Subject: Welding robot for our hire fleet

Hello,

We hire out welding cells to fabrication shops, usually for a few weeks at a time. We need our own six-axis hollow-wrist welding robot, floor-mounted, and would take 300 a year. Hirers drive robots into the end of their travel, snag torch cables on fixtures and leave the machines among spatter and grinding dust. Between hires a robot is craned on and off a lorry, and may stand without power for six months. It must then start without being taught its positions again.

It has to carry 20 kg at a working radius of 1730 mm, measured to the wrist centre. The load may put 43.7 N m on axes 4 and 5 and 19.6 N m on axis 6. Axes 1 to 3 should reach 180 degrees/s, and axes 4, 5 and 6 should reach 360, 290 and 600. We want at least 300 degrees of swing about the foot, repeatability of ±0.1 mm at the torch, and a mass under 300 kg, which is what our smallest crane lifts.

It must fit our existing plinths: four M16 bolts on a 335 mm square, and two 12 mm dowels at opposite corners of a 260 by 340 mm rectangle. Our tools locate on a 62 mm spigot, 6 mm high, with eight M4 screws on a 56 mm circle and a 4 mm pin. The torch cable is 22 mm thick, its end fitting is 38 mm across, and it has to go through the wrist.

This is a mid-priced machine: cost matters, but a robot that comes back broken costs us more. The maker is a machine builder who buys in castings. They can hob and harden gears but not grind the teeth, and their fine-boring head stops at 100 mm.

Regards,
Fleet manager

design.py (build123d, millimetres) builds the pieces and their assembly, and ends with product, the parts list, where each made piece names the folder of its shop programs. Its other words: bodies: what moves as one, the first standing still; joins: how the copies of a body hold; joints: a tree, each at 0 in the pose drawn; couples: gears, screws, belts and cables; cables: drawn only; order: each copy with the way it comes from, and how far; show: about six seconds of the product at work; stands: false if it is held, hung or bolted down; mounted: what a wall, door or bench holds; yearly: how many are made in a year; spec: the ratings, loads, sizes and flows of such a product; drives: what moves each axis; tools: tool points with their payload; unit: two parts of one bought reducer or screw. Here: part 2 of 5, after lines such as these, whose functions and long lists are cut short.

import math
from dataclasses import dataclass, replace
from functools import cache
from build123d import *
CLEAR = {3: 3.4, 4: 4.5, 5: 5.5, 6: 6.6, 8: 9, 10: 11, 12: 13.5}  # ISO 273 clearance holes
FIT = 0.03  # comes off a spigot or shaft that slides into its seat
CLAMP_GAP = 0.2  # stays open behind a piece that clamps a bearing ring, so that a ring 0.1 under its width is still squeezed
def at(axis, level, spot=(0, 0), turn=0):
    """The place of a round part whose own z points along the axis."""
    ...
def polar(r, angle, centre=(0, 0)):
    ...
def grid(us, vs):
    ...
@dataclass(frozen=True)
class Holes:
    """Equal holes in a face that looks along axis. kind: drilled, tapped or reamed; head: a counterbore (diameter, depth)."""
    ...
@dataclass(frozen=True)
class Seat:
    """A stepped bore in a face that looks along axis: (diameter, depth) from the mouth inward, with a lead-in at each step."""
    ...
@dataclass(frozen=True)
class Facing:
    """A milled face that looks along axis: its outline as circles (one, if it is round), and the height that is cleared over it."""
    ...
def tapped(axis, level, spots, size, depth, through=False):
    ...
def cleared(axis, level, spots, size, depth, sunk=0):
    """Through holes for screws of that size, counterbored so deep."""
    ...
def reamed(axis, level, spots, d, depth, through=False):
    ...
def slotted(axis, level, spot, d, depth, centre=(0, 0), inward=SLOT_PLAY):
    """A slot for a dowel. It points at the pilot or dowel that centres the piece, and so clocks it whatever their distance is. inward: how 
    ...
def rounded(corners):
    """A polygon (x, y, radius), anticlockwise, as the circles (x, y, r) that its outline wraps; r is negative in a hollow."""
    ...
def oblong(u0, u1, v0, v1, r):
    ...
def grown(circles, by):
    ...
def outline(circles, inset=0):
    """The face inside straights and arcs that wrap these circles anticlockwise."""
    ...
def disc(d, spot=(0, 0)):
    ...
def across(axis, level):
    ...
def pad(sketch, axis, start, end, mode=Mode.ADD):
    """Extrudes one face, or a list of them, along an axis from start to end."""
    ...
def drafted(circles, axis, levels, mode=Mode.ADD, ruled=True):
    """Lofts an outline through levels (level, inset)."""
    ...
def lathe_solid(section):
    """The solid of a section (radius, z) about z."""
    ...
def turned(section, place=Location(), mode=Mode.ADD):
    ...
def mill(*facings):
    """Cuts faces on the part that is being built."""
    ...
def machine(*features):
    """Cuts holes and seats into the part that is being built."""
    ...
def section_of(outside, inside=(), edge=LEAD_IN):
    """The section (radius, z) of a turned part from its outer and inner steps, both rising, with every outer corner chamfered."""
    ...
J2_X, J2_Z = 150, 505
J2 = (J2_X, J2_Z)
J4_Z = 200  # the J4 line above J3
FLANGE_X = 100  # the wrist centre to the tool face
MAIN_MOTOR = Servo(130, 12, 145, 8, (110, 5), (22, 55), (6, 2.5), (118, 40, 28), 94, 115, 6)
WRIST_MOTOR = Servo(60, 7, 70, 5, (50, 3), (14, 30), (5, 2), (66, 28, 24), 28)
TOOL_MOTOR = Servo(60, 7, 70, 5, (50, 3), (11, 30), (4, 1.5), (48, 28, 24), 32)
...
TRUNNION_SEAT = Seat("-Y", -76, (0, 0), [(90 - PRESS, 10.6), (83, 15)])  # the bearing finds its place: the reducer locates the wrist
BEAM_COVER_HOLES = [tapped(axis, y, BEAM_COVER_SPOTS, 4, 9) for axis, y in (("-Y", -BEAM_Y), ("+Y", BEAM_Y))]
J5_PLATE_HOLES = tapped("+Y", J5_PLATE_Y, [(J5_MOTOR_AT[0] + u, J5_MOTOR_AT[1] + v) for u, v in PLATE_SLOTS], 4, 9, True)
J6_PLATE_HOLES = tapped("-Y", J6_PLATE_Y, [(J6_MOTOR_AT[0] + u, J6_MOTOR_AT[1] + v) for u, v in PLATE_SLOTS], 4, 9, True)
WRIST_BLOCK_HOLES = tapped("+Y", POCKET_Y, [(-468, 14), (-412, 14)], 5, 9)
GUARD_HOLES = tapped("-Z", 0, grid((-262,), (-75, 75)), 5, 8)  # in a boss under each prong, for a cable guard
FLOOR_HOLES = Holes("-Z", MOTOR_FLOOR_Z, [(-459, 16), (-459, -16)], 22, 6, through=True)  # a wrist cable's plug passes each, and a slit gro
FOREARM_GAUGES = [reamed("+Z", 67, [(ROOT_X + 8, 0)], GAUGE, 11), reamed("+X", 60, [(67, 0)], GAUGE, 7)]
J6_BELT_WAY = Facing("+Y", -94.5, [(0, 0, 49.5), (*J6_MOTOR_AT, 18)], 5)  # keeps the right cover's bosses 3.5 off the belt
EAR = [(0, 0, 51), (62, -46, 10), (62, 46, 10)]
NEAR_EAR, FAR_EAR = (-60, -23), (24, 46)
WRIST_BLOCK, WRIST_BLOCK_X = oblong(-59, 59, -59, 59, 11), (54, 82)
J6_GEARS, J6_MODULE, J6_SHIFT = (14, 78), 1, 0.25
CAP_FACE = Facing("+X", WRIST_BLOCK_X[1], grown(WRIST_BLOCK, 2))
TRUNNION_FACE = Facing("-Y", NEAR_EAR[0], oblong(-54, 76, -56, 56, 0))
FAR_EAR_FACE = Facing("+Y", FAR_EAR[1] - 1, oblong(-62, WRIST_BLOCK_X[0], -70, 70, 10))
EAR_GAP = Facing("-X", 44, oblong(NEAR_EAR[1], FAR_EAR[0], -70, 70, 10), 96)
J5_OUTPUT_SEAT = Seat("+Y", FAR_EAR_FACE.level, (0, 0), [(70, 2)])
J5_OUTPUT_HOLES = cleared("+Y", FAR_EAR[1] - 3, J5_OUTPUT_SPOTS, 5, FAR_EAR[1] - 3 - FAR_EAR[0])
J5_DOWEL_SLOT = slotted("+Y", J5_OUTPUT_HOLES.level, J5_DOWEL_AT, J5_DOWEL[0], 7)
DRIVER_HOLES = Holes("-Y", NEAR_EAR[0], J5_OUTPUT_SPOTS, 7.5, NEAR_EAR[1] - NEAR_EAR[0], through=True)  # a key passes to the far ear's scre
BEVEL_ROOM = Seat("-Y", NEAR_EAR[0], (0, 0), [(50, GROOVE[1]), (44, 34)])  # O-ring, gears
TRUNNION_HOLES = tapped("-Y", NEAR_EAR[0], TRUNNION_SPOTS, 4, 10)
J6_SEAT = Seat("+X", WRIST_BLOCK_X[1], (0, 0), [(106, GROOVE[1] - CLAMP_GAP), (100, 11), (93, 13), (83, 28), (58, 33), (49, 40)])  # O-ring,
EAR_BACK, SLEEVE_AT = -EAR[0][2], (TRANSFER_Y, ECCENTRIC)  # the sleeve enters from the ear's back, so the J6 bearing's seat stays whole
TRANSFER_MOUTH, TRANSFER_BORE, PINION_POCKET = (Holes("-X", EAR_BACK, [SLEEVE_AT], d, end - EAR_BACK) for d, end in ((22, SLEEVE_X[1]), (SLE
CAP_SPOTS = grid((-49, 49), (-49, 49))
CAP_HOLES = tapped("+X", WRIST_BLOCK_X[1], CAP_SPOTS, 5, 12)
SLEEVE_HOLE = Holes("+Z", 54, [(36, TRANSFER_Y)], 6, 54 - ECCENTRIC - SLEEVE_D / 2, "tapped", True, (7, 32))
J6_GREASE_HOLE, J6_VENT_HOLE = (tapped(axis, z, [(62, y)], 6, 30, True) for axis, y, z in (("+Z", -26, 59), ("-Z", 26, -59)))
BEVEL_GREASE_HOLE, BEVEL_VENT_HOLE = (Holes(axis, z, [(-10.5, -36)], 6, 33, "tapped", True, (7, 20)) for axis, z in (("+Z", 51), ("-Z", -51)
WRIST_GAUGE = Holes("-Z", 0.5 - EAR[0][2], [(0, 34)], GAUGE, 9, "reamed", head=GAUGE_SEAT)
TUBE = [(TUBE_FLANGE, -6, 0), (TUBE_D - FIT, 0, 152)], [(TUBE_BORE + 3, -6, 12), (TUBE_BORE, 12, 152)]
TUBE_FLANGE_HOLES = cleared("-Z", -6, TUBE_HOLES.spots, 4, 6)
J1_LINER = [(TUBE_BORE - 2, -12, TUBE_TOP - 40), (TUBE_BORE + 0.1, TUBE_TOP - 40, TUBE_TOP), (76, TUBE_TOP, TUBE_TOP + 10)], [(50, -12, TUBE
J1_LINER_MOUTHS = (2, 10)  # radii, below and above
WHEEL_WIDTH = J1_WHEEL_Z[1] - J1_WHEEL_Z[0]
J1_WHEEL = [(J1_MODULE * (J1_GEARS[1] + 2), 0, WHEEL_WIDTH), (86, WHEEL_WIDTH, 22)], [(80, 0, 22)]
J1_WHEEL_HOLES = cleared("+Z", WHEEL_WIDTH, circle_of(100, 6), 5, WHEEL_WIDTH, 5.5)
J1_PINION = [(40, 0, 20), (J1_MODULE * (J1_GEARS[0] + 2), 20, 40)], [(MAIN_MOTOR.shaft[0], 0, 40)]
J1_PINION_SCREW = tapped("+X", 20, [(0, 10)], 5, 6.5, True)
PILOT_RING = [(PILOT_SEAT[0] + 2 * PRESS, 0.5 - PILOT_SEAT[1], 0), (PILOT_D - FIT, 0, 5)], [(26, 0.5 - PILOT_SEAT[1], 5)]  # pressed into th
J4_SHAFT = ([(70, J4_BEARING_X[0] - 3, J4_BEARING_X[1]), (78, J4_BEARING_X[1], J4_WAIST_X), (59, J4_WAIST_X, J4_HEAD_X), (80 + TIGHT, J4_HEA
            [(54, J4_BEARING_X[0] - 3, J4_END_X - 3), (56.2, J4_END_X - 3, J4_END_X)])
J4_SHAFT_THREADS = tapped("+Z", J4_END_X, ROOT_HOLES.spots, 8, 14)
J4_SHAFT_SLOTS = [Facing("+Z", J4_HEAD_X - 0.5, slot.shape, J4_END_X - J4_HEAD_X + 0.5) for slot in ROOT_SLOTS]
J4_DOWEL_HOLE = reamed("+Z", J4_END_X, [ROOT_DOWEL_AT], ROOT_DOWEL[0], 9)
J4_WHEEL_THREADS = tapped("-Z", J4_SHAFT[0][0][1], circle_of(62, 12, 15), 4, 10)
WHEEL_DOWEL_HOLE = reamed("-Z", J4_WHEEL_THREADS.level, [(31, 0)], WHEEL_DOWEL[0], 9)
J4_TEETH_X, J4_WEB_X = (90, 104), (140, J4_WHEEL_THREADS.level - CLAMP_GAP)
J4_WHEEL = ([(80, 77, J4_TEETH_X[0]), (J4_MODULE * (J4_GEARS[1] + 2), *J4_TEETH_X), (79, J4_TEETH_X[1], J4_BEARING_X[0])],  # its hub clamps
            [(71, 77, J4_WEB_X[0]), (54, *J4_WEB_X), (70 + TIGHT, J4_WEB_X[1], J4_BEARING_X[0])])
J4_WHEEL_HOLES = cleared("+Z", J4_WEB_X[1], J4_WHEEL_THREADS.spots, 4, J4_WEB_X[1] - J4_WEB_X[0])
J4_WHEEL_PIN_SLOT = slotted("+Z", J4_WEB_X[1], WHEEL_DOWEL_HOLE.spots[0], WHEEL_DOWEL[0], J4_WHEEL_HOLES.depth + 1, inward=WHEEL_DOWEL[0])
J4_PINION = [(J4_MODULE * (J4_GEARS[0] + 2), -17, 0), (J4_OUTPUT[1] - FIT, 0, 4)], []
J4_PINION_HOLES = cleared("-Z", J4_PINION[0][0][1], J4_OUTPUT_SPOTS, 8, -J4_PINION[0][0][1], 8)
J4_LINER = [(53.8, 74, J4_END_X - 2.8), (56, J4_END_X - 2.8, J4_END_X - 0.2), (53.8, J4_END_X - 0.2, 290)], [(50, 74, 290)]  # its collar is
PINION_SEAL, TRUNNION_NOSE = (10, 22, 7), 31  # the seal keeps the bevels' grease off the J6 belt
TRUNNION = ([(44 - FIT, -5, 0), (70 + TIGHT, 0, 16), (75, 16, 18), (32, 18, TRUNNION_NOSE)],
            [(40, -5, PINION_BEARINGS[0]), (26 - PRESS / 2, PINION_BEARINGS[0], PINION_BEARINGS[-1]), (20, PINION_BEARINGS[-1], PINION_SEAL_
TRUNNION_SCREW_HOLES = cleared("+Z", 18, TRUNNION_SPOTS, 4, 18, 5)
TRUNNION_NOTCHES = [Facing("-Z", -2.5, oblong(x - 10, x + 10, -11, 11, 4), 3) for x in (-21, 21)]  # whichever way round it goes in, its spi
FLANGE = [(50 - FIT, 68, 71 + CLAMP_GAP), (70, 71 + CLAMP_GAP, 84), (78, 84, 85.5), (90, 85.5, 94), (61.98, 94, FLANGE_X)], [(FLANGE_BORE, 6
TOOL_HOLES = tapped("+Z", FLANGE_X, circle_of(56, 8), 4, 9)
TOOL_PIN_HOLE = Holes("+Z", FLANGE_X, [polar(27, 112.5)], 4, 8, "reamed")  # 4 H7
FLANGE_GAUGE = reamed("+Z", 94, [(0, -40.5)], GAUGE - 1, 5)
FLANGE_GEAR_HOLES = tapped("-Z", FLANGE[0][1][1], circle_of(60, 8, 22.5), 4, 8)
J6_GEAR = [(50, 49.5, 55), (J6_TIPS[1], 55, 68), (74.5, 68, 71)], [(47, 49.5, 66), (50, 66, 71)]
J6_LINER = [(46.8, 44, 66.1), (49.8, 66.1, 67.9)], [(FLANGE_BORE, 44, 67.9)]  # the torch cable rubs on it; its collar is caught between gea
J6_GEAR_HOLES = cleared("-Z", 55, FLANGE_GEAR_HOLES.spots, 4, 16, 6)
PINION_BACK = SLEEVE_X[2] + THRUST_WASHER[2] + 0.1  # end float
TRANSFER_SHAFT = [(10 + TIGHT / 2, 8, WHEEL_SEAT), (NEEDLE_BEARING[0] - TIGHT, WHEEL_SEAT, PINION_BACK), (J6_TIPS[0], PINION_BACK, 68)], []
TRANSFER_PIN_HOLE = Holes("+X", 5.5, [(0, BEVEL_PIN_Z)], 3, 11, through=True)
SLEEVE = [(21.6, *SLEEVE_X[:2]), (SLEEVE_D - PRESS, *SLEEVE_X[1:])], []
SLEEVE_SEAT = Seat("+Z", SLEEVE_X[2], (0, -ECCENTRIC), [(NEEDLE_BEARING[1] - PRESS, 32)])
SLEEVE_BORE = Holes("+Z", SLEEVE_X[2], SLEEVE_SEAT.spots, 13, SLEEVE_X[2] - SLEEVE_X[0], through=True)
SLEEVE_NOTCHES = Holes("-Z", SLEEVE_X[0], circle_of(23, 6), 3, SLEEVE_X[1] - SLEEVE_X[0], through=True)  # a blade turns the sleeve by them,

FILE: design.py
# Off each gear's teeth, as a share of the module. J1's gears lie ahead of its reducer. J4's are paired to 1.4 minutes of arc, and J6's are drawn as set: 1.8 at the flange.
# After hardening, each pair is lapped together, which leaves the teeth slightly crowned
BACKLASH, FINE_BACKLASH = 0.05, 0.007
BELT_PITCH, BELT_WIDTH, BELT_BACK, PITCH_LINE = 5, 9, 1.7, 0.572  # HTD 5M; its cords run so far over the tips
GROOVE_DEPTH, GROOVE_ROOT, GROOVE_TIP, GROOVE_FLANK = 2.16, 1.56, 0.48, 7  # the HTD 5M groove: depth, radii at root and tip, angle of a flank
PULLEY_FACE, PULLEY_RIM = 11.5, 1.5


@dataclass(frozen=True)
class Pulley:
    """A 5M pulley: its rim under z = 0, its teeth above, then its hub."""
    teeth: int
    bore: float
    hub: tuple  # diameter, length
    key: tuple  # width, height over the shaft
    recess: tuple = None  # diameter, depth from the rim's back

    @property
    def tip(self):
        return round(self.teeth * BELT_PITCH / math.pi - 2 * PITCH_LINE, 2)

    @property
    def steps(self):
        outside = [(round(self.tip + 5), -PULLEY_RIM, 0), (self.tip, 0, PULLEY_FACE), (self.hub[0], PULLEY_FACE, PULLEY_FACE + self.hub[1])]
        recess = [(self.recess[0], -PULLEY_RIM, self.recess[1] - PULLEY_RIM)] if self.recess else []
        return outside, [*recess, (self.bore, recess[0][2] if recess else -PULLEY_RIM, outside[-1][2])]

    @property
    def holes(self):
        d, length = self.hub
        return tapped("+Y", d / 2, [(0, PULLEY_FACE + length / 2)], 4 if d > 20 else 3, (d - self.bore) / 2, True)

    def flank(self, inset=0):
        """One side of the groove on +x, or a line so far inside it: its floor, both ends of its straight, and where its tip radius runs out."""
        along, off = Vector(polar(1, GROOVE_FLANK)), Vector(polar(1, GROOVE_FLANK + 90))
        root = Vector(self.tip / 2 - GROOVE_DEPTH + GROOVE_ROOT, 0)
        beside = root + off * (GROOVE_ROOT + GROOVE_TIP)
        tip = beside + along * (math.sqrt((self.tip / 2 - GROOVE_TIP) ** 2 - beside.dot(off) ** 2) - beside.dot(along))
        return root - Vector(GROOVE_ROOT - inset, 0), root + off * (GROOVE_ROOT - inset), tip - off * (GROOVE_TIP + inset), tip + tip.normalized() * (GROOVE_TIP + inset)


J5_PULLEY = Pulley(J5_PULLEYS[0], WRIST_MOTOR.shaft[0], (28, 8), WRIST_MOTOR.key)
J6_MOTOR_PULLEY = Pulley(J6_PULLEYS[0], TOOL_MOTOR.shaft[0], (18, 8), TOOL_MOTOR.key)
J6_PULLEY = Pulley(J6_PULLEYS[1], PINION_SEAL[0], (42, 11), (3, 1.2), (36, 11))
J5_BELT_Y, J6_BELT_Y = 92, -88  # the belts' middles

# ---------------------------------------------------------------- J4 gear cover and clamp ring
GEAR_COVER_X = (BARREL_REAR - SEATED_GASKET - 10, BARREL_REAR - SEATED_GASKET)
GEAR_SEAL = (J4_WHEEL[0][0][0], 95, 8)
GEAR_SEAL_SEAT = Seat("+Z", GEAR_COVER_X[1], J4, [(GEAR_SEAL[1], GEAR_SEAL[2]), (84, 11)])
GEAR_COVER_SCREW_HOLES = cleared("+Z", GEAR_COVER_X[1], GEAR_COVER_HOLES.spots, 4, 10)
GEAR_COVER_PIN_HOLE = reamed("+Z", GEAR_COVER_X[1], GEAR_COVER_DOWELS.spots[:1], GEAR_COVER_DOWEL[0], 7)  # the dowel beside the seal centres the cover, and the far one clocks it
GEAR_COVER_PIN_SLOT = slotted("+Z", GEAR_COVER_X[1], GEAR_COVER_DOWELS.spots[1], GEAR_COVER_DOWEL[0], GEAR_COVER_PIN_HOLE.depth, GEAR_COVER_DOWELS.spots[0])
J4_GREASE_HOLE, J4_VENT_HOLE = (tapped("-Z", GEAR_COVER_X[0], [(70, J4_Z + side * 52)], 8, 10, True) for side in (-1, 1))
CLAMP_RING = (124, 88, 6)  # outside, bore, thickness

# ---------------------------------------------------------------- bearing cap and torch mount
CAP_X = (WRIST_BLOCK_X[1] + CLAMP_GAP, 92)
CAP = [circle for angle in (45, 135, 225, 315) for circle in ((*polar(CAP_SPOTS[-1][0] * math.sqrt(2), angle), 9), (*polar(14, angle + 225), 74))]
CAP_SEAL_SEAT = Seat("+Z", CAP_X[1], (0, 0), [(100, 6), (94, 11)])
CAP_BEARING_SEAT = Seat("-Z", CAP_X[0], (0, 0), [(100, 2 - CLAMP_GAP)])
CAP_SCREW_HOLES = cleared("+Z", CAP_X[1], CAP_SPOTS, 5, CAP_X[1] - CAP_X[0], 5.5)
CAP_GAUGE = reamed("+Z", CAP_X[1], [(0, -55)], FLANGE_GAUGE.d, 5)
MOUNT_RING = [(72, 94.5, 114)], [(62, 94.5, FLANGE_X), (44, FLANGE_X, 114)]
MOUNT_HOLES = Holes("+Z", 114, TOOL_HOLES.spots, CLEAR[4], 114 - FLANGE_X, through=True, head=(7.5, 9))
MOUNT_PIN_SLOT = slotted("-Z", FLANGE_X, TOOL_PIN_HOLE.spots[0], TOOL_PIN_HOLE.d, 5)
STRAP_Y, STRAP_WIDTH, STRAP_Z = (-41, -33), 32, (101, 198)
STRAP = oblong(-STRAP_WIDTH / 2, STRAP_WIDTH / 2, *STRAP_Z, 3)
STRAP_FLAT = Facing("-Y", STRAP_Y[1], oblong(-22, 22, 90, 120, 0))
MOUNT_STRAP_HOLES = tapped("-Y", STRAP_Y[1], [(-9, 107.5), (9, 107.5)], 6, 15, True)
BLOCK, BLOCK_Z = [(0, 0, 26), (-12, STRAP_Y[1] + 3, 3), (12, STRAP_Y[1] + 3, 3)], (176, 198)
BLOCK_BORE = Seat("+Z", BLOCK_Z[1], (0, 0), [(32, 23)])
# The torch is live. Its nut draws two insulating bushes against the block, and the dog of an insulating screw clocks its shank
SHANK_D, BUSH_RIM, INDEX_Z = 26, 2, sum(BLOCK_Z) / 2
SHANK_Z = (BLOCK_Z[0] - BUSH_RIM, BLOCK_Z[1] + BUSH_RIM)
TORCH_BUSH = [(BLOCK_BORE.steps[0][0] - FIT, -6.5, 0), (46, 0, BUSH_RIM)], [(SHANK_D, -6.5, BUSH_RIM)]
INDEX_HOLE = reamed("+Y", SHANK_D / 2, [(0, INDEX_Z)], 5.5, 3)
BLOCK_STRAP_HOLES = tapped("-Y", STRAP_Y[1], grid((-8, 8), (INDEX_Z - 5.5, INDEX_Z + 5.5)), 5, 9)
BLOCK_SCREW_HOLE = tapped("+Y", 26, INDEX_HOLE.spots, 8, 10, True)
STRAP_RING_HOLES, STRAP_BLOCK_HOLES = (cleared("-Y", STRAP_Y[0], holes.spots, holes.d, STRAP_Y[1] - STRAP_Y[0], 4) for holes in (MOUNT_STRAP_HOLES, BLOCK_STRAP_HOLES))
NECK_BEND = (356, 70, 22)  # starts at, radius, angle

# ---------------------------------------------------------------- sheet metal
CONNECTOR_PLATE, CONNECTOR_PLATE_THICKNESS = oblong(-150, 150, 8, 142, 6), 4
CONNECTORS_AT, CONNECTOR_CUT, CONNECTOR_SPOTS = [(-100, 75), (100, 75)], (35, 86), grid((-16, 16), (-51.5, 51.5))  # size 16B bulkhead housings
WELD_SOCKET_AT, GAS_UNION_AT, EARTH_AT = (-58, 56), (60, 102), (62, 66)
BOARD_AT, BOARD_SIZE, BOARD_SPOTS, BOARD_LIFT = (6, 94), (72, 46), grid((-31, 31), (-18, 18)), 6
BOARD_THICKNESS, BOARD_INLET, BOARD_OUTLET = 1.6, (22, -12), (-24, 0)
BATTERY_AT, BATTERY_SIZE, BATTERY_SPOTS = (6, 48), (58, 33), [(-35.5, 0), (35.5, 0)]  # the box comes out from outside, for a new cell
CONNECTOR_THREADS = tapped("+Z", CONNECTOR_PLATE_THICKNESS, [(y + u, z + v) for y, z in CONNECTORS_AT for u, v in CONNECTOR_SPOTS]
                           + [(BATTERY_AT[0] + u, BATTERY_AT[1] + v) for u, v in BATTERY_SPOTS] + [EARTH_AT], 4, CONNECTOR_PLATE_THICKNESS, True)
STANDOFF_HOLES = Holes("+Z", CONNECTOR_PLATE_THICKNESS, [(BOARD_AT[0] + u, BOARD_AT[1] + v) for u, v in BOARD_SPOTS], 4.2, CONNECTOR_PLATE_THICKNESS, through=True)
SHEET = 2
SIDE_PLATE = rounded([(-186, 180, 20), (52, 180, 14), (50, 212, 20), (10, 279, 16), (-186, 279, 10)])
GLAND_AT, GROMMET_AT = (-146, 243), (-78, 244)
TOP_PLATE = rounded([(-186, -210, 8), (-104, -210, 8), (-104, -34, 8), (-236, 40, 12), (-262, 40, 12), (-262, -68, 30), (-186, -152, 20)])  # its wing covers the J1 harness
SADDLE_SHEET, SADDLE_WIDTH = 1.5, 18
POWER_TRUNK, ENCODER_TRUNK, WELD_CABLE, TORCH_CABLE, WRIST_CABLE, CONDUIT, HOSE = 18, 14, 16, 22, 7, 28, 10
LEAD_BUNDLE, TRUNK_BUNDLE = 21, 35  # round the J1 and J2 motors' leads; round both trunks and the welding cable
BRACKET_SHEET, BRACKET_Y = 3, (-108, 56)
BRACKET_CHEEK = [(-80, 150, 6), (-16, 164, 8), (-16, 192, 10), (-60, 212, 12), (-134, 218, 12), (-186, 203, 8), (-166, 150, 6)]  # x, z, radius
FEEDER_PLATE = rounded([(-128, 146, 5), (-128, 212, 5), (-218, 262, 8), (-241, 222, 14), (-214, 164, 20), (-170, 140, 10)])
FEEDER_SHEET = 5
FEEDER_SPOTS, FEEDER_SPARE_SPOTS = [(-168, 197), (-146, 158)], [(-40, 180), (-56, 196)]


# ================================================================ castings
@cache
def base_body():
    """The base's outside, with stock on its faces."""
    with BuildPart() as body:
        drafted(oblong(-FOOT / 2, FOOT / 2, -FOOT / 2, FOOT / 2, 20), "Z", [(-3, 0), (FOOT_HEIGHT, 0.6)])
        turned([(0, 0), (DRUM_R + 6, 0), (DRUM_R + 6, FOOT_HEIGHT), (DRUM_R + 2, FOOT_HEIGHT + 2), (DRUM_R, FOOT_HEIGHT + 7), (DRUM_R - 2.5, DRUM_TOP), (0, DRUM_TOP)])
        drafted(BOX_PLAN, "Z", [(-3, 0), (BOX_TOP - 5, 2.6), (BOX_TOP - 1.5, 4), (BOX_TOP, 7.5)])
        floor = [(x, y / 9, r - 2) for x, y, r in STOP_POCKET]
        loft([across("Z", J1_STOP_HOLE.level + 2) * outline(floor), across("Z", BOX_TOP) * outline(STOP_POCKET)], mode=Mode.SUBTRACT)
    return body.part


@cache
def base_rooms():
    """The hollows under and over the deck, and in the connector box."""
    inner = DRUM_R - DRUM_WALL
    with BuildPart() as rooms:
        drafted(BOX_PLAN, "Z", [(BOX_WALL, BOX_WALL + 2), (BOX_TOP - BOX_WALL, BOX_WALL + 2.6)])
        pad(outline(oblong(BOX_REAR - 10, BOX_REAR + 16, -170, 170, 0)), "Z", 0, BOX_TOP, Mode.SUBTRACT)
        pad(disc(2 * DRUM_R), "Z", 0, BOX_TOP, Mode.SUBTRACT)
        pad(outline(BOX_WINDOW) + [outline(oblong(y - 22, y + 22, z - 57, z + 57, 5)) for y, z in CONNECTORS_AT], "X", BOX_REAR - 24, BOX_REAR + 20)
        pad([outline(window) for window in CABLE_WINDOWS], "X", -215, -130)
        turned([(0, -24), (inner, -24), (inner - 1, BASE_DECK[0] - 3), (inner - 6, BASE_DECK[0] + 2), (96, BASE_DECK[0] + 2), (90, BASE_DECK[0] - 2),
                (TUBE_D / 2 - 3, BASE_DECK[0] - 2), (TUBE_D / 2 - 3, J1_FACE + 2), (J1_REDUCER.carrier / 2 - 3, J1_FACE + 2), (J1_REDUCER.carrier / 2 - 3, J1_FACE + 4),
                (95, J1_FACE + 4), (102, BASE_DECK[1]), (inner - 8, BASE_DECK[1]), (inner - 3, BASE_DECK[1] + 5), (inner - 2, DRUM_TOP + 20), (0, DRUM_TOP + 20)])
        with BuildSketch(Plane.XZ) as rib:
            Polygon((98, BASE_DECK[0] + 4), (98, BASE_DECK[0] - 2), (inner + 2, 30), (inner + 2, BASE_DECK[0] + 4), align=None)
        web = extrude(rib.sketch, 5, both=True, mode=Mode.PRIVATE)
        add([Rot(0, 0, angle) * web for angle in (0, 45, 90, 135, 225, 270, 315)], mode=Mode.SUBTRACT)
        turned([(0, 94), (10, 94), (15, DRUM_R), (0, DRUM_R)], at("+Y", 0, J1_DRAIN_WAY.spots[0]), Mode.SUBTRACT)
        drafted(STOP_BLOCK, "Z", [(0, 0), (J1_STOP_HOLE.level, 0), (BOX_TOP, -3)], Mode.SUBTRACT)
        pad(disc(14, BASE_EARTH_HOLE.spots[0]), "X", BASE_EARTH_HOLE.level - 2, STOP_SCREW_HOLE.level + 4, Mode.SUBTRACT)
        for spot in BASE_CLIP_HOLES.spots:
            drafted([(*spot, 9)], "Z", [(BASE_CLIP_HOLES.level - 2, 2.5), (BASE_CLIP_HOLES.level + 0.5, 0), (BASE_DECK[0] + 4, -3)], Mode.SUBTRACT)
    return rooms.part


def make_base():
    with BuildPart() as base:
        add(base_body())
        add(base_rooms(), mode=Mode.SUBTRACT)
        mill(SOLE, BOX_FACE, DECK_FACE, J1_DOWEL_SLOT)
        machine(CARRIER_SEAT, TUBE_SEAL_SEAT, J1_CARRIER_HOLES, TUBE_HOLES, ANCHORS, BASE_DOWELS, DRAIN_HOLES, CONNECTOR_PLATE_HOLES,
                J1_STOP_HOLE, STOP_SCREW_HOLE, BASE_EARTH_HOLE, BASE_CLIP_HOLES, J1_DRAIN_PORT, J1_DRAIN_WAY, J1_DRAIN_HOLE, BASE_GAUGE)
    return base.part


def skirt(wall):
    """The flare under the shoulder, as a solid of revolution."""
    rows = [(r - wall, 0, z) for r, z in SKIRT]
    closing = Wire.make_polygon([rows[-1], (0, 0, SKIRT[-1][1]), (0, 0, SKIRT[0][1]), rows[0]], close=False)
    return Pos(*SKIRT_AT) * Solid.revolve(Face(Wire([Edge.make_spline(rows), *closing.edges()])), 360, Axis.Z)


@cache
def turret_rooms():
    """The hollow of the skirt, and the cable box's room with its hatch and windows."""
    with BuildPart() as rooms:
        add(skirt(CHEEK_WALL + 1))
        pad(outline(oblong(-48, 220, -230, CHEEK_NEAR + 20, 0)), "Z", DISC_Z[2], 345, Mode.INTERSECT)
        pad(outline(CONDUIT_WINDOW, -7), "X", -4, 80, Mode.SUBTRACT)
        pad(outline(rounded([(-168, 195, 8), (28, 195, 8), (28, 210, 8), (-4, 262, 8), (-168, 262, 8)])), "Y", CABLE_BOX_Y[0] - 5, CHEEK_NEAR - 8)
        pad(outline(CABLE_BOX_HATCH), "Z", 200, CABLE_BOX_TOP + 5)
        pad(outline(CONDUIT_WINDOW), "X", -20, 70)
        pad(outline(oblong(-166, -124, 222, 266, 8)), "Y", -80, -40)
    return rooms.part


@cache
def turret_casting():
    """Disc, gear deck, cheek and cable box, with stock on the seats."""
    rim, under, top = DISC_Z
    with BuildPart() as cheek:
        pad(outline(CHEEK), "Y", CHEEK_NEAR, 120)
        fillet(cheek.edges().group_by(Axis.Y)[0], 4)
        pad(outline(CHEEK_FRONT_VIEW), "X", -100, 300, Mode.INTERSECT)
        with BuildPart() as flare:
            add(skirt(0))
            pad(outline(oblong(-60, 220, -230, CHEEK_NEAR + 5, 0)), "Z", under, J2_Z, Mode.INTERSECT)
        pad(outline(CABLE_BOX_SIDE), "Y", CABLE_BOX_Y[0] - 2, CABLE_BOX_Y[1] - 1)
        pad(outline(CABLE_BOX_LEG, 0.3), "Z", under + 5, CABLE_BOX_TOP + 1.5)
        drafted(TOP_PLATE_EAR, "Z", [(CABLE_BOX_TOP - 13, 0), (CABLE_BOX_TOP + 1.5, 0.4)])
        with BuildPart(mode=Mode.SUBTRACT):  # the scoop that holds both motors
            pad(outline(CHEEK, CHEEK_WALL) - disc(232, J2), "Y", CHEEK_NEAR + CHEEK_WALL, MOTOR_FACE + 4)
            pad(outline(CHEEK, CHEEK_WALL) + outline(oblong(-100, 110, top, 660, 0)), "Y", MOTOR_FACE + 2, 130)
        add(turret_rooms(), mode=Mode.SUBTRACT)
        pad(outline(J2_STOP_EAR), "Y", *J2_STOP_Y)
    with BuildPart() as casting:
        turned([(0, J1_FLANGE_Z - 2), (128, J1_FLANGE_Z - 2), (131, under - 4), (136, under), (DISC_R - 19, under), (DISC_R - 14, under - 4), (DISC_R - 13, rim), (DISC_R - 2, rim), (DISC_R - 0.3, rim + 2),
                (DISC_R, under), (DISC_R - 0.3, top - 3), (DISC_R - 3.5, top), (118, top), (113, top + 5), (111, GEAR_DECK_Z - 14), (104, GEAR_DECK_Z - 8), (92, GEAR_DECK_Z), (0, GEAR_DECK_Z)])
        add(cheek.part)
        drafted(J1_LUG, "Z", [(J1_LUG_Z, 0), (under + 2, -0.6)])
        drafted(STOP_NOTCH, "Z", [(rim - 1, -0.5), (under, 0), (top - 1, -0.4), (top + 1, -2.4)], Mode.SUBTRACT)
        drafted([(*TRUNK_CLIP_HOLE.spots[0], 9)], "Z", [(top - 2, -2), (TRUNK_CLIP_HOLE.level, 0)])
        on_disc, _, on_shoulder = LIFTING_HOLES
        for spot in on_disc.spots:
            drafted([(*spot, 17)], "Z", [(on_disc.level - on_disc.depth, 0), (under + 2, -1)])
        pad(disc(31, on_shoulder.spots[0]), "Z", on_shoulder.level - 12, on_shoulder.level + 2)
        drafted(J1_MOTOR_PAD, "Z", [(top - 2, -1.5), (J1_MOTOR_Z + 2, 0)])
        pad(disc(253, J2), "Y", SHOULDER_FACE - 2, CHEEK_NEAR + 6)
        pad(outline(TURRET_LUG), "Y", -100, -58)
        for seat, stock in ((J1_CASE_SEAT, 3), (J1_MOTOR_SEAT, 3), (J2_CASE_SEAT, 3)):
            add(cored(seat, stock), mode=Mode.SUBTRACT)
    return casting.part


def cored(seat, stock):
    """The cast hole of a seat, which leaves so much stock on its walls, and 2 on its floors."""
    section, top = [(0, 8)], -8
    for k, (d, depth) in enumerate(seat.steps):
        floor = depth - 2 if k < len(seat.steps) - 1 or seat is J1_MOTOR_SEAT else depth + 6
        section += [(d / 2 - stock, -top), (d / 2 - stock, -floor)]
        top = floor
    return at(seat.axis, seat.level, seat.spot) * lathe_solid([*section, (0, -top)])

def make_turret():
    with BuildPart() as turret:
        add(turret_casting())
        mill(J1_CASE_FACE, J1_MOTOR_FACE, SHOULDER_RIM, J2_MOTOR_FACE, SIDE_PLATE_FACE, TOP_PLATE_FACE, LIFTING_FACE)
        machine(J1_CASE_SEAT, J1_MOTOR_SEAT, J2_CASE_SEAT, J1_CASE_HOLES, J1_MOTOR_HOLES, J2_CASE_HOLES, J2_MOTOR_HOLES, SIDE_PLATE_HOLES, TOP_PLATE_HOLES, EYE_HOLE,
                J1_GREASE_HOLE, J1_VENT_HOLE, J2_VENT_HOLE, LEAD_CLIP_HOLE, TRUNK_CLIP_HOLE, HOSE_CLIP_HOLE, TURRET_BLOCK_HOLES, SIGNAL_BLOCK_HOLES, *LIFTING_HOLES, *TURRET_GAUGES)
    return turret.part


def bowed(wall):
    """The lower arm seen from the front, crowned across its width."""
    sections = []
    for x in (-135, 0, 135):
        near = Edge.make_spline([(x, y - crown * bool(x) - wall, z) for z, y, _, crown in ARM_ROWS], parameters=[z for z, *_ in ARM_ROWS])
        far = Edge.make_spline([(x, y + ARM_CROWN * bool(x) + wall, z) for z, _, y, _ in ARM_ROWS], parameters=[z for z, *_ in ARM_ROWS])
        sections.append(Wire([near, Edge.make_line(near @ 1, far @ 1), far, Edge.make_line(far @ 0, near @ 0)]))
    return Solid.make_loft(sections)


@cache
def arm_body():
    """The lower arm's outside, with stock on its faces and pads."""
    with BuildPart() as body:
        pad(outline(ARM_SIDE), "Y", -290, -100)
        add(bowed(0), mode=Mode.INTERSECT)
        crowns = body.faces().filter_by(GeomType.BSPLINE).sort_by(Axis.Y)
        fillet(crowns[0].edges(), ARM_EDGE)
        fillet(body.faces().filter_by(GeomType.BSPLINE).sort_by(SortBy.AREA)[-2:].sort_by(Axis.Y)[-1].edges(), 3)
        x0, x1, z0, z1 = ARM_LUG
        loft([across("X", x) * outline(oblong(-150, ARM_LUG_Y, z0, z1, 5), abs(x) / 30) for x in (x0, 0, x1)], ruled=True)
        for z, y in SADDLE_PADS:
            loft([across("X", x) * outline(oblong(y - 2, y + 22, z - 12, z + 12, 4), abs(x) / 50) for x in (SADDLE_X - 30, 0, 4)], ruled=True)
        drafted([(*J2_STOP_HOLE.spots[0], 22)], "Y", [(-165, -6), (J2_STOP_HOLE.level + 2, 0)])
    return body.part


@cache
def arm_rooms():
    """The hollow between the two scoops, which the conduit runs in."""
    with BuildPart() as rooms:
        pad(outline(ARM_SIDE, ARM_WALL + 1), "Y", -290, -100)
        add(bowed(ARM_WALL), mode=Mode.INTERSECT)
        for hub, floor, low, high in ((disc(254), SHOULDER_FLOOR, -140, 60), (disc(186, J3), ELBOW_FLOOR, 712, 870)):
            pad(hub, "Y", floor, -100, Mode.SUBTRACT)
            pad(outline(oblong(-140, 140, low, high, 0)), "Y", -290, floor, Mode.SUBTRACT)
        pad(outline(SHOULDER_SCOOP), "Y", -290, SHOULDER_FLOOR)
        pad(outline(ELBOW_SCOOP), "Y", -290, ELBOW_FLOOR)
        for holes in (*CONDUIT_HOLES, ARM_EARTH_HOLE):
            pad([disc(14, spot) for spot in holes.spots], "Y", holes.level - 2, -130, Mode.SUBTRACT)
        for holes in SADDLE_HOLES:
            pad([disc(14, spot) for spot in holes.spots], "Y", holes.level - 2, holes.level + 16, Mode.SUBTRACT)
        pad(disc(36, J2_STOP_HOLE.spots[0]), "Y", -168, J2_STOP_HOLE.level, Mode.SUBTRACT)
    return rooms.part


def arm_recesses():
    """The recesses that the two reducers reach into."""
    shoulder = [(0, -100), (114, -100), (113, -163), (109, -168), (94, -168), (88, J2_FACE + 4), (77, J2_FACE + 4), (77, J2_FACE + 2), (0, J2_FACE + 2)]
    elbow = [(0, -100), (79, -100), (78, J3_FACE + 6), (76, J3_FACE + 4), (65, J3_FACE + 4), (65, J3_FACE + 2), (0, J3_FACE + 2)]
    return [at("+Y", 0) * lathe_solid(shoulder), at("+Y", 0, J3) * lathe_solid(elbow)]


def make_lower_arm():
    with BuildPart() as arm:
        add(arm_body())
        add([arm_rooms(), *arm_recesses()], mode=Mode.SUBTRACT)
        mill(SHOULDER_HUB, ELBOW_HUB, *SADDLE_FACES, J2_DOWEL_SLOT, J3_DOWEL_SLOT)
        machine(J2_CARRIER_SEAT, J3_CARRIER_SEAT, *PILOT_SEATS, J2_CARRIER_HOLES, J3_CARRIER_HOLES, J2_GREASE_HOLE, J3_GREASE_HOLE, ARM_DRAIN_HOLES, *SADDLE_HOLES, *CONDUIT_HOLES,
                J2_STOP_HOLE, ARM_EARTH_HOLE, *ARM_GAUGES)
    return arm.part


@cache
def elbow_rooms():
    """The cable chamber round the J4 shaft, and the hollow neck"""
    near, far = ELBOW_FRAME_Y
    with BuildPart() as rooms:
        pad(outline(ELBOW_BOX, ELBOW_WALL + 2) - [disc(13, spot) for spot in ELBOW_COVER_SPOTS], "Y", ELBOW_COVER_Y - 5, -45)
        pad(outline(ELBOW_FRAME, ELBOW_WALL) - [disc(204), outline(oblong(236, 280, 100, 200, 0))], "Y", near + ELBOW_WALL, far - ELBOW_WALL)
        turned([(0, 80), (83, 80), (83, J4_WALL), (74, J4_MOTOR_X - 6), (64, J4_MOTOR_X), (60, J4_WAIST_X), (0, J4_WAIST_X)], at("+X", 0, J4), Mode.SUBTRACT)
        pad(outline(oblong(118, 162, 150, 258, 0)), "Y", ELBOW_BLOCK_HOLES.level, -40, Mode.SUBTRACT)
        turned([(0, J4_WAIST_X), (67, J4_WAIST_X), (67, 244), (56, J4_HEAD_X - 2), (0, J4_HEAD_X - 2)], at("+X", 0, J4))
        pad(outline([(*polar(80, 38), 24), (*polar(125, 38), 24)]), "Y", near + ELBOW_WALL + 2, far - ELBOW_WALL - 2)
    return rooms.part


@cache
def gear_room():
    """The cast room of the J4 gears and reducer, with its cored seats"""
    with BuildPart() as room:
        drafted(GEAR_CASE, "X", [(BARREL_REAR - 6, GEAR_CASE_WALL - 0.5), (J4_WALL - 2, GEAR_CASE_WALL + 0.8)])
        add([cored(seat, 3) for seat in (J4_REAR_SEAT, J4_CASE_SEAT)])
    return room.part


@cache
def elbow_casting():
    """J3 boss, slanted neck, J4 barrel with its gear case, and the cable box on the arm's side."""
    near, far = ELBOW_FRAME_Y
    with BuildPart() as casting:
        drafted(ELBOW_FRAME, "Y", [(near, 0), (far, 1.3)])
        fillet(casting.edges().group_by(Axis.Y)[0] + casting.edges().group_by(Axis.Y)[-1], 5)
        turned([(0, J3_FLANGE_Y - 2), (96, J3_FLANGE_Y - 2), (100, near - 8), (103, near + 3), (0, near + 3)], at("+Y", 0))
        turned([(0, BARREL[0][1]), *BARREL, (0, BARREL[-1][1])], at("+X", 0, J4))
        drafted(GEAR_CASE, "X", [(BARREL_REAR - 2, 0), (J4_WALL, 0), (J4_MOTOR_X + 2, 11)])
        drafted(oblong(BARREL_REAR + 1, 120, 100, 130, 3), "Y", [(ELBOW_PARTING, 0), (far - 5, 1.3)])  # fills the wedge between gear case and neck
        drafted(ELBOW_BOX, "Y", [(ELBOW_COVER_Y + 4, 0.3), (-55, 0), (-20, 8), (0, 20)])
        pad(outline(ELBOW_COVER) - outline(SNOUT_MOUTH), "Y", ELBOW_COVER_Y - 2, ELBOW_COVER_Y + 10)
        with BuildPart():
            drafted(BRACKET_PAD, "Y", [(near + 3, -1.2), (far - 3, 0)])
            drafted(BRACKET_WINDOW, "Y", [(near + 3, 1.2), (far - 3, -1.2)], Mode.SUBTRACT)
        for *spot, y in NECK_BOSSES:
            drafted([(*spot, 11)], "Y", [(ELBOW_PARTING, 0), (y + 2, 1), (y, 3)])
        drafted([(*spot, 6.5) for spot in FINGER_HOLES.spots], "Y", [(ELBOW_PARTING, -3), (FINGER_HOLES.level, 0)])
        for spot, foot in zip(BUFFER_SPOTS, (ELBOW_PARTING, near - 4, ELBOW_PARTING)):  # the upper boss ends short, out of the way of the J4 seat's cutter
            loft([across("Y", y) * outline([(spot[0] * out, spot[1] * out, 16), (spot[0] * 0.72, spot[1] * 0.72, 19)], inset)
                  for y, out, inset in ((BUFFER_Y - 2, 1, 0.7), (foot, 1, 0), (foot + 8, 0.8, 0))], ruled=True)
        add(elbow_rooms(), mode=Mode.SUBTRACT)
        turned([(0, MOTOR_FACE + 2), (90, MOTOR_FACE + 2), (94, far + 2), (0, far + 2)], at("+Y", 0), Mode.SUBTRACT)  # the J3 motor's pocket
        add([gear_room(), cored(J3_CASE_SEAT, 3), cored(J4_NOSE_SEAT, 3)], mode=Mode.SUBTRACT)
    return casting.part


def make_elbow_housing():
    with BuildPart() as elbow:
        add(elbow_casting())
        mill(J3_CASE_FACE, J3_MOTOR_FACE, ELBOW_COVER_FACE, NOSE_FACE, GEAR_COVER_FACE, J4_MOTOR_FACE, CIRCLIP_GROOVE, BRACKET_FACE)
        for face in J4_WALL_FACES:
            mill(face)
        machine(J3_CASE_SEAT, J4_CASE_SEAT, J4_REAR_SEAT, J4_NOSE_SEAT, J3_CASE_HOLES, J3_MOTOR_HOLES, J4_CASE_HOLES, J4_MOTOR_HOLES, CLAMP_RING_HOLES, GEAR_COVER_HOLES, GEAR_COVER_DOWELS,
                ELBOW_COVER_HOLES, BUFFER_HOLES, BRACKET_HOLES, ELBOW_BLOCK_HOLES, LEAD_HOLE, J3_VENT_HOLE, FINGER_HOLES, *ELBOW_GAUGES)
    return elbow.part


def crowned(circles, rim, depth, inset, wall=0):
    """A cover's crown from its rim at Y = rim outward; depth is signed. With a wall: the room under it."""
    rows = [(0, 0), (0.3, 0.03), (0.6, 0.17), (0.82, 0.42), (0.95, 0.72), (1, 1)]
    out = math.copysign(1, depth)
    start = rim - out * (3 if wall else 2)
    span = rim + depth - out * wall - start
    return Solid.make_loft([(across("Y", start + span * up) * outline(circles, wall + (inset - wall) * f)).outer_wire() for up, f in rows])


@cache
def cover_body(kind):
    """A cover's outside, with a scallop for each screw: the elbow's, or the forearm's on side -1 or 1."""
    circles, rim, depth, inset, spots = cover_sizes(kind)
    edge, floor = outline(circles).outer_wire(), cover_holes(kind).level + math.copysign(0.8, depth)
    scallops = []
    for spot in spots:
        beyond = Vector(spot) + (edge.closest_points(Vector(spot))[0] - Vector(spot)) * 1.8
        shape = [(*spot, SCALLOP), (beyond.X, beyond.Y, SCALLOP + 1.5)]
        scallops.append(Solid.make_loft([(across("Y", floor + up) * outline(shape, -abs(up) / 50)).outer_wire() for up in (0, depth)], ruled=True))
    with BuildPart() as body:
        add(crowned(circles, rim, depth, inset))
        add(scallops, mode=Mode.SUBTRACT)
    return body.part


@cache
def cover_room(kind):
    """The hollow under a cover, between its screw bosses."""
    circles, rim, depth, inset, spots = cover_sizes(kind)
    with BuildPart() as room:
        add(crowned(circles, rim, depth, inset, COVER_WALL))
        add([at(cover_holes(kind).axis, rim - math.copysign(4, depth), spot) * Solid.make_cone(6.8, 6.8 + abs(depth) / 13, abs(depth) + 4) for spot in spots], mode=Mode.SUBTRACT)
    return room.part


def cover_sizes(kind):
    if kind == "elbow":
        return ELBOW_COVER, ELBOW_COVER_Y, -ELBOW_COVER_DEPTH, 26, ELBOW_COVER_SPOTS
    return BEAM, kind * (BEAM_Y + SEATED_GASKET), kind * BEAM_COVER_DEPTH, 22, BEAM_COVER_SPOTS


def cover_holes(kind):
    _, rim, depth, _, spots = cover_sizes(kind)
    return Holes("+Y" if depth > 0 else "-Y", rim + math.copysign(COVER_FLANGE, depth), spots, CLEAR[4], COVER_FLANGE, through=True, head=(7.5, 0))


def snout_mouth():
    """What is left off the elbow cover's snout, for the conduit to enter."""
    return Solid.extrude(across("Y", ELBOW_COVER_Y + 3) * outline(SNOUT_MOUTH), (0, -ELBOW_COVER_DEPTH - 4, 0))


def cover_rim(kind):
    circles, rim, depth, _, _ = cover_sizes(kind)
    return Facing("-Y" if depth > 0 else "+Y", rim, grown(circles, 3))


def cover(kind):
    with BuildPart() as shell:
        add(cover_body(kind))
        add(cover_room(kind), mode=Mode.SUBTRACT)
        mill(cover_rim(kind), *[J6_BELT_WAY] * (kind == -1))
        machine(cover_holes(kind))
        if kind == "elbow":
            add(snout_mouth(), mode=Mode.SUBTRACT)
    return shell.part


def make_elbow_cover():
    return cover("elbow")


def make_right_cover():
    return cover(-1)


def make_left_cover():
    return cover(1)


@cache
def forearm_body():
    """The forearm's outside, which draws to both sides from its middle."""
    with BuildPart() as body:
        drafted(BEAM, "Y", [(-BEAM_Y - 2, 0), (0, -1.6), (BEAM_Y + 2, 0)])
        loft([across("X", x) * outline(oblong(-half, half, low, high, r)) for x, half, low, high, r in CHIN])
        for x, y in GUARD_HOLES.spots:
            drafted([(x, GUARD_HOLES.level + 10, 10)], "Y", [(math.copysign(level, y), inset) for level, inset in ((FORK_Y - 4, -0.5), (BEAM_Y - 8, 0.2), (BEAM_Y - 4, 4))])
    return body.part


@cache
def motor_room():
    """The room of the J5 and J6 motors, which opens only into the belt pockets"""
    side = oblong(-482, HUMP_FRONT - 8, MOTOR_FLOOR_Z + FLOOR_HOLES.depth, 124, 10)
    with BuildPart() as room:
        pad(outline(side) & outline(BEAM, 5), "Y", J6_PLATE_Y + 9, J5_PLATE_Y - 9)
    return room.part


@cache
def forearm_casting():
    """Root, motor hump and two arched prongs with a belt pocket in each."""
    side = BEAM_Y + 2
    with BuildPart() as casting:
        add(forearm_body())
        with BuildPart(mode=Mode.SUBTRACT):  # the fork, open under the hump as far as the root
            fork = [(ROOT_WALL_X + 6, -FORK_ROOT_Y, 44), (-350, -FORK_ROOT_Y, 150), (-260, -FORK_Y, 150), (90, -FORK_Y, 0)]
            pad(outline(rounded(fork + [(x, -y, r) for x, y, r in fork[::-1]])), "Z", -90, MOTOR_FLOOR_Z)
            pad(disc(86) & outline(oblong(-50, 50, -50, MOTOR_FLOOR_Z, 0)), "X", ROOT_WALL_X + BOSS_STOCK, -440)
            pad(outline(oblong(HUMP_FRONT, 80, -FORK_Y + 0.5, FORK_Y - 0.5, 30)), "Z", 0, 140)
            for face in BOSS_FACES:
                levels = ((abs(face.level) - BOSS_STOCK, BOSS_STOCK + BOSS_BEVEL), (abs(face.level) + BOSS_BEVEL, 0), (FORK_Y + 1, 0))
                drafted([(0, 0, BOSS_D / 2)], "Y", [(math.copysign(y, face.level), inset) for y, inset in levels], Mode.SUBTRACT)
        pocket = outline(BEAM, BEAM_WALL) - [disc(10.6, spot) for spot in BEAM_COVER_SPOTS]
        hump = outline(oblong(-505, HUMP_FRONT + 2, MOTOR_FLOOR_Z - 2, 140, 0))
        for sign, plate_y, tip_y in ((-1, J6_PLATE_Y, TRUNNION_SEAT.level), (1, J5_PLATE_Y, J5_CASE_SEAT.level)):
            with BuildPart(mode=Mode.SUBTRACT):
                pad(pocket, "Y", sign * POCKET_Y, sign * (side + 2))
                pad(disc(108), "Y", sign * FORK_Y, tip_y, Mode.SUBTRACT)
                pad(hump, "Y", 0, sign * max(abs(plate_y) + 2, POCKET_Y), Mode.SUBTRACT)
        add(motor_room(), mode=Mode.SUBTRACT)
        for (x, z), y in ((J5_MOTOR_AT, side), (J6_MOTOR_AT, -side)):
            pad(Pos(x, z) * (outline(oblong(-33, 33, -32, 32, 5)) + outline(LEAD_NOTCH)), "Y", 0, y, Mode.SUBTRACT)
        pad(outline(SERVICE_WINDOW), "Y", 0, side, Mode.SUBTRACT)
        for seat in (ROOT_SEAT, J5_CASE_SEAT, TRUNNION_SEAT):
            add(cored(seat, 3), mode=Mode.SUBTRACT)
    return casting.part


def make_forearm():
    with BuildPart() as forearm:
        add(forearm_casting())
        mill(RIGHT_FACE, LEFT_FACE, ROOT_FACE, ROOT_SCREW_FACE, J5_PLATE_FACE, J6_PLATE_FACE, *BOSS_FACES, *ROOT_SLOTS, ROOT_DOWEL_SLOT)
        machine(ROOT_SEAT, J5_CASE_SEAT, TRUNNION_SEAT, ROOT_HOLES, J5_CASE_HOLES, *BEAM_COVER_HOLES, J5_PLATE_HOLES, J6_PLATE_HOLES, WRIST_BLOCK_HOLES, GUARD_HOLES,
                FLOOR_HOLES, *FOREARM_GAUGES)
    return forearm.part


def wrist_rooms():
    """The cast holes of the J6 seat and the bevel room."""
    return [cored(J6_SEAT, 3), at("-Y", NEAR_EAR[0]) * Pos(0, 0, -31) * Solid.make_cylinder(19, 42)]


@cache
def wrist_casting():
    """Two ears on the square housing of J6."""
    with BuildPart() as casting:
        drafted(WRIST_BLOCK, "X", [(WRIST_BLOCK_X[0], 4), (WRIST_BLOCK_X[0] + 4, 0.5), (WRIST_BLOCK_X[1] + 2, 0)])
        pad(outline(EAR), "Y", NEAR_EAR[0] - 1.5, NEAR_EAR[1] + 1.5)
        with BuildPart():  # the far ear's stock is its draft
            pad(outline(EAR), "Y", FAR_EAR[0] - 1.5, FAR_EAR[1] + 4)
            split(bisect_by=Plane((EAR_BACK, FAR_EAR[1] + 0.5, 0), z_dir=(0.02, -1, 0)))
        pad(outline(rounded([(EAR_GAP.level, -46, 8), (60, -55, 0), (60, 55, 0), (EAR_GAP.level, 46, 8)])), "Y", NEAR_EAR[1], FAR_EAR[0])
        add(wrist_rooms(), mode=Mode.SUBTRACT)
    return casting.part


def make_wrist_body():
    with BuildPart() as wrist:
        add(wrist_casting())
        mill(CAP_FACE, TRUNNION_FACE, FAR_EAR_FACE, EAR_GAP, J5_DOWEL_SLOT)
        machine(J6_SEAT, BEVEL_ROOM, J5_OUTPUT_SEAT, TRANSFER_MOUTH, TRANSFER_BORE, PINION_POCKET, J5_OUTPUT_HOLES, DRIVER_HOLES, TRUNNION_HOLES, CAP_HOLES, SLEEVE_HOLE,
                J6_GREASE_HOLE, J6_VENT_HOLE, BEVEL_GREASE_HOLE, BEVEL_VENT_HOLE, WRIST_GAUGE)
    return wrist.part


# ================================================================ turned pieces and gears
def flank(module, teeth, shift, backlash, count=5):
    """Points (radius, half angle) up one flank of an involute tooth, pressure angle 20 degrees."""
    pressure, pitch = math.radians(20), module * teeth / 2
    base, root, tip = pitch * math.cos(pressure), pitch + module * (shift - 1.25), pitch + module * (shift + 1)
    involute = lambda angle: math.tan(angle) - angle
    half = module * (math.pi / 2 + 2 * shift * math.tan(pressure) - backlash) / (2 * pitch) + involute(pressure)
    radii = [root + (tip - root) * k / (count - 1) for k in range(count)]
    return [(r, math.degrees(half - involute(math.acos(min(base / r, 1))))) for r in radii]


def tooth_gaps(module, teeth, shift=0, backlash=BACKLASH):
    """The gaps of a spur gear with a tooth on +x."""
    side, pitch = flank(module, teeth, shift, backlash, 7), 360 / teeth
    rise = Edge.make_spline([Vector(polar(r, a)) for r, a in side])
    fall = Edge.make_spline([Vector(polar(r, pitch - a)) for r, a in side])
    mouth = Wire.make_polygon([rise @ 1, polar(side[-1][0] + module, pitch / 2), fall @ 1], close=False)
    gap = Face(Wire([rise, *mouth.edges(), fall, Edge.make_line(fall @ 0, rise @ 0)]))
    return [Rot(0, 0, pitch * k) * gap for k in range(teeth)]


def keyway(bore, key):
    """A DIN 6885 keyway on +x: width, and how far its floor is from the axis."""
    return key[0], bore / 2 + key[1] + 0.3


def cut_keyway(bore, key):
    width, floor = keyway(bore, key)
    pad(outline(oblong(0, floor, -width / 2, width / 2, 0)), "Z", -80, 80, Mode.SUBTRACT)


def make_cable_tube():
    with BuildPart() as tube:
        turned(section_of(*TUBE))
        machine(TUBE_FLANGE_HOLES)
    return tube.part

def make_j1_liner():
    outside, ((bore, start, end),) = J1_LINER
    with BuildPart() as liner:
        turned(section_of(outside))
        pad(disc(bore), "Z", start, end, Mode.SUBTRACT)
        for mouth, radius in zip((0, -1), J1_LINER_MOUTHS):
            fillet(liner.edges().filter_by(GeomType.CIRCLE).group_by(Axis.Z)[mouth].sort_by(SortBy.RADIUS)[0], radius)
    return liner.part


def j1_stop_section():
    (foot, low, shoulder), (tip, neck, top) = J1_STOP_FOOT, J1_STOP_TIP
    r = (foot - 0.1) / 2
    return [(0, low), (r - 1, low), (r, low + 1), (r, shoulder), (tip / 2, neck), (tip / 2, top - 1), (tip / 2 - 1, top), (0, top)]


def make_j1_stop_pin():
    with BuildPart() as pin:
        turned(j1_stop_section())
    return pin.part


def make_j1_wheel():
    with BuildPart() as wheel:
        turned(section_of(*J1_WHEEL))
        machine(J1_WHEEL_HOLES)
        pad(tooth_gaps(J1_MODULE, J1_GEARS[1]), "Z", -1, WHEEL_WIDTH + 1, Mode.SUBTRACT)
    return wheel.part


def make_j1_pinion():
    with BuildPart() as pinion:
        turned(section_of(*J1_PINION))
        cut_keyway(MAIN_MOTOR.shaft[0], MAIN_MOTOR.key)
        machine(J1_PINION_SCREW)
        pad(tooth_gaps(J1_MODULE, J1_GEARS[0]), "Z", 19, 41, Mode.SUBTRACT)
    return pinion.part


def make_pilot_ring():
    with BuildPart() as ring:
        turned(section_of(*PILOT_RING))
    return ring.part


def make_j4_shaft():
    with BuildPart() as shaft:
        turned(section_of(*J4_SHAFT))
        mill(*J4_SHAFT_SLOTS)
        machine(J4_SHAFT_THREADS, J4_DOWEL_HOLE, J4_WHEEL_THREADS, WHEEL_DOWEL_HOLE)
    return shaft.part


def make_j4_wheel():
    with BuildPart() as wheel:
        turned(section_of(*J4_WHEEL))
        mill(J4_WHEEL_PIN_SLOT)
        machine(J4_WHEEL_HOLES)
        pad(tooth_gaps(J4_MODULE, J4_GEARS[1], 0, FINE_BACKLASH), "Z", J4_TEETH_X[0] - 1, J4_TEETH_X[1] + 1, Mode.SUBTRACT)
    return wheel.part


def make_j4_pinion():
    with BuildPart() as pinion:
        turned(section_of(*J4_PINION))
        machine(J4_PINION_HOLES)
        pad(tooth_gaps(J4_MODULE, J4_GEARS[0], 0, FINE_BACKLASH), "Z", J4_PINION_HOLES.level - 1, 1, Mode.SUBTRACT)
    return pinion.part


def make_gear_cover():
    with BuildPart() as lid:
        pad(outline(GEAR_CASE), "Z", *GEAR_COVER_X)
        mill(GEAR_COVER_PIN_SLOT)
        machine(GEAR_SEAL_SEAT, GEAR_COVER_SCREW_HOLES, GEAR_COVER_PIN_HOLE, J4_GREASE_HOLE, J4_VENT_HOLE)
    return lid.part


def make_j4_liner():
    outside, ((bore, start, end),) = J4_LINER
    with BuildPart() as liner:
        turned(section_of(outside, edge=0.3))
        pad(disc(bore), "Z", start, end, Mode.SUBTRACT)
    return liner.part


def make_j6_liner():
    with BuildPart() as liner:
        turned(section_of(*J6_LINER, edge=0.3))
    return liner.part


def make_trunnion():
    with BuildPart() as trunnion:
        turned(section_of(*TRUNNION))
        mill(*TRUNNION_NOTCHES)
        machine(TRUNNION_SCREW_HOLES)
    return trunnion.part


def make_tool_flange():
    with BuildPart() as flange:
        turned(section_of(*FLANGE, edge=0.3))
        machine(TOOL_HOLES, TOOL_PIN_HOLE, FLANGE_GEAR_HOLES, FLANGE_GAUGE)
    return flange.part


def make_j6_gear():
    with BuildPart() as gear:
        turned(section_of(*J6_GEAR, edge=0.3))
        machine(J6_GEAR_HOLES)
        pad(tooth_gaps(J6_MODULE, J6_GEARS[1], -J6_SHIFT, FINE_BACKLASH), "Z", 54, 69, Mode.SUBTRACT)
    return gear.part


def make_transfer_shaft():
    with BuildPart() as shaft:
        turned(section_of(*TRANSFER_SHAFT, edge=0.3))
        pad(tooth_gaps(J6_MODULE, J6_GEARS[0], J6_SHIFT, FINE_BACKLASH), "Z", PINION_BACK, 70, Mode.SUBTRACT)
        machine(TRANSFER_PIN_HOLE)
    return shaft.part


def make_eccentric_sleeve():
    with BuildPart() as sleeve:
        turned(section_of(*SLEEVE, edge=0.3))
        machine(SLEEVE_SEAT, SLEEVE_BORE, SLEEVE_NOTCHES)
    return sleeve.part


def pulley(size):
    floor, low, high, out = size.flank()
    side = [Edge.make_tangent_arc(floor, (0, 1), low), Edge.make_line(low, high), Edge.make_tangent_arc(high, high - low, out), Edge.make_line(out, (size.tip / 2 + 2, 0))]
    groove = Face(Wire([*side, *(edge.mirror(Plane.XZ) for edge in side)]))
    with BuildPart() as wheel:
        turned(section_of(*size.steps, edge=0.3))
        cut_keyway(size.bore, size.key)
        machine(size.holes)
        pad([Rot(0, 0, 360 * k / size.teeth) * groove for k in range(size.teeth)], "Z", 0, PULLEY_FACE, Mode.SUBTRACT)
    return wheel.part


def make_j5_pulley():
    return pulley(J5_PULLEY)


def make_j6_motor_pulley():
    return pulley(J6_MOTOR_PULLEY)


def make_j6_pulley():
    return pulley(J6_PULLEY)


# ================================================================ bearing cap and torch mount
def make_bearing_cap():
    with BuildPart() as cap:
        pad(outline(CAP), "Z", *CAP_X)
        machine(CAP_SEAL_SEAT, CAP_BEARING_SEAT, CAP_SCREW_HOLES, CAP_GAUGE)
    return cap.part


def make_mount_ring():
    with BuildPart() as ring:
        turned(section_of(*MOUNT_RING))
        mill(STRAP_FLAT, MOUNT_PIN_SLOT)
        machine(MOUNT_HOLES, MOUNT_STRAP_HOLES)
    return ring.part


def make_mount_strap():
    with BuildPart() as strap:
        pad(outline(STRAP), "Y", *STRAP_Y)
        machine(STRAP_RING_HOLES, STRAP_BLOCK_HOLES)
    return strap.part


def make_mount_block():
    with BuildPart() as block:
        pad(outline(BLOCK), "Z", *BLOCK_Z)
        machine(BLOCK_BORE, BLOCK_STRAP_HOLES, BLOCK_SCREW_HOLE)
    return block.part


def make_torch_bush():
    with BuildPart() as bush:
        turned(section_of(*TORCH_BUSH, edge=0.3))
    return bush.part


# ================================================================ sheet metal
def pierced(shape, *holes):
    """A flat blank: its outline less faces, and less holes (diameter, spots)."""
    cuts = [cut for hole in holes for cut in ([hole] if isinstance(hole, Face) else [disc(hole[0], spot) for spot in hole[1]])]
    return (outline(shape) - cuts).face()


def plate(blank, thickness, *holes):
    with BuildPart() as sheet:
        pad(blank, "Z", 0, thickness)
        machine(*holes)
    return sheet.part


def connector_blank():
    windows = [*((spot, CONNECTOR_CUT) for spot in CONNECTORS_AT), (BATTERY_AT, [size + 0.6 for size in BATTERY_SIZE])]
    return pierced(CONNECTOR_PLATE, (CLEAR[5], CONNECTOR_PLATE_HOLES.spots), (24.5, [WELD_SOCKET_AT]), (14.5, [GAS_UNION_AT]),
                   *(outline(oblong(y - w / 2, y + w / 2, z - h / 2, z + h / 2, 3)) for (y, z), (w, h) in windows))


def make_connector_plate():
    return plate(connector_blank(), CONNECTOR_PLATE_THICKNESS, CONNECTOR_THREADS, STANDOFF_HOLES)


def side_blank():
    return pierced(SIDE_PLATE, (CLEAR[5], SIDE_PLATE_HOLES.spots), (25.5, [GLAND_AT]), (20, [GROMMET_AT]))


def make_side_plate():
    return plate(side_blank(), SHEET)


def top_blank():
    return pierced(TOP_PLATE, (CLEAR[4], TOP_PLATE_HOLES.spots))


def make_top_plate():
    return plate(top_blank(), SHEET)


def gear_gasket_blank():
    return pierced(GEAR_CASE, outline(GEAR_CASE, GEAR_CASE_WALL), (CLEAR[4], GEAR_COVER_HOLES.spots + GEAR_COVER_DOWELS.spots))


def make_gear_gasket():
    return plate(gear_gasket_blank(), GASKET)


def clamp_ring_blank():
    """A scallop clears the J4 reducer's flange."""
    outside, bore, _ = CLAMP_RING
    return pierced([(*J4, outside / 2)], disc(J4_CASE[1][0] + 3, J4_MOTOR_AT), (bore, [J4]), (CLEAR[5], CLAMP_RING_HOLES.spots))


def make_clamp_ring():
    return plate(clamp_ring_blank(), CLAMP_RING[2])


MOTOR_PLATE_SEAT = Seat("+Z", PLATE_THICKNESS, (0, 0), [(WRIST_MOTOR.spigot[0], PLATE_THICKNESS + 1)])
MOTOR_PLATE_THREADS = tapped("+Z", PLATE_THICKNESS, WRIST_MOTOR.spots(), WRIST_MOTOR.screw, PLATE_THICKNESS, True)


def motor_plate_blank():
    """Its slots let the motor move 1.5 either way, to tension the belt."""
    return pierced(MOTOR_PLATE, (MOTOR_PLATE_SEAT.steps[0][0] - 2, [(0, 0)]), *(outline([(u - 1.5, v, CLEAR[4] / 2), (u + 1.5, v, CLEAR[4] / 2)]) for u, v in PLATE_SLOTS))


def make_wrist_motor_plate():
    return plate(motor_plate_blank(), PLATE_THICKNESS, MOTOR_PLATE_SEAT, MOTOR_PLATE_THREADS)


def gasket_blank():
    room = outline(BEAM, BEAM_WALL - 1) - [disc(10.6, spot) for spot in BEAM_COVER_SPOTS]
    return pierced(BEAM, room.face(), (CLEAR[4], BEAM_COVER_SPOTS))


def make_cover_gasket():
    return plate(gasket_blank(), GASKET)
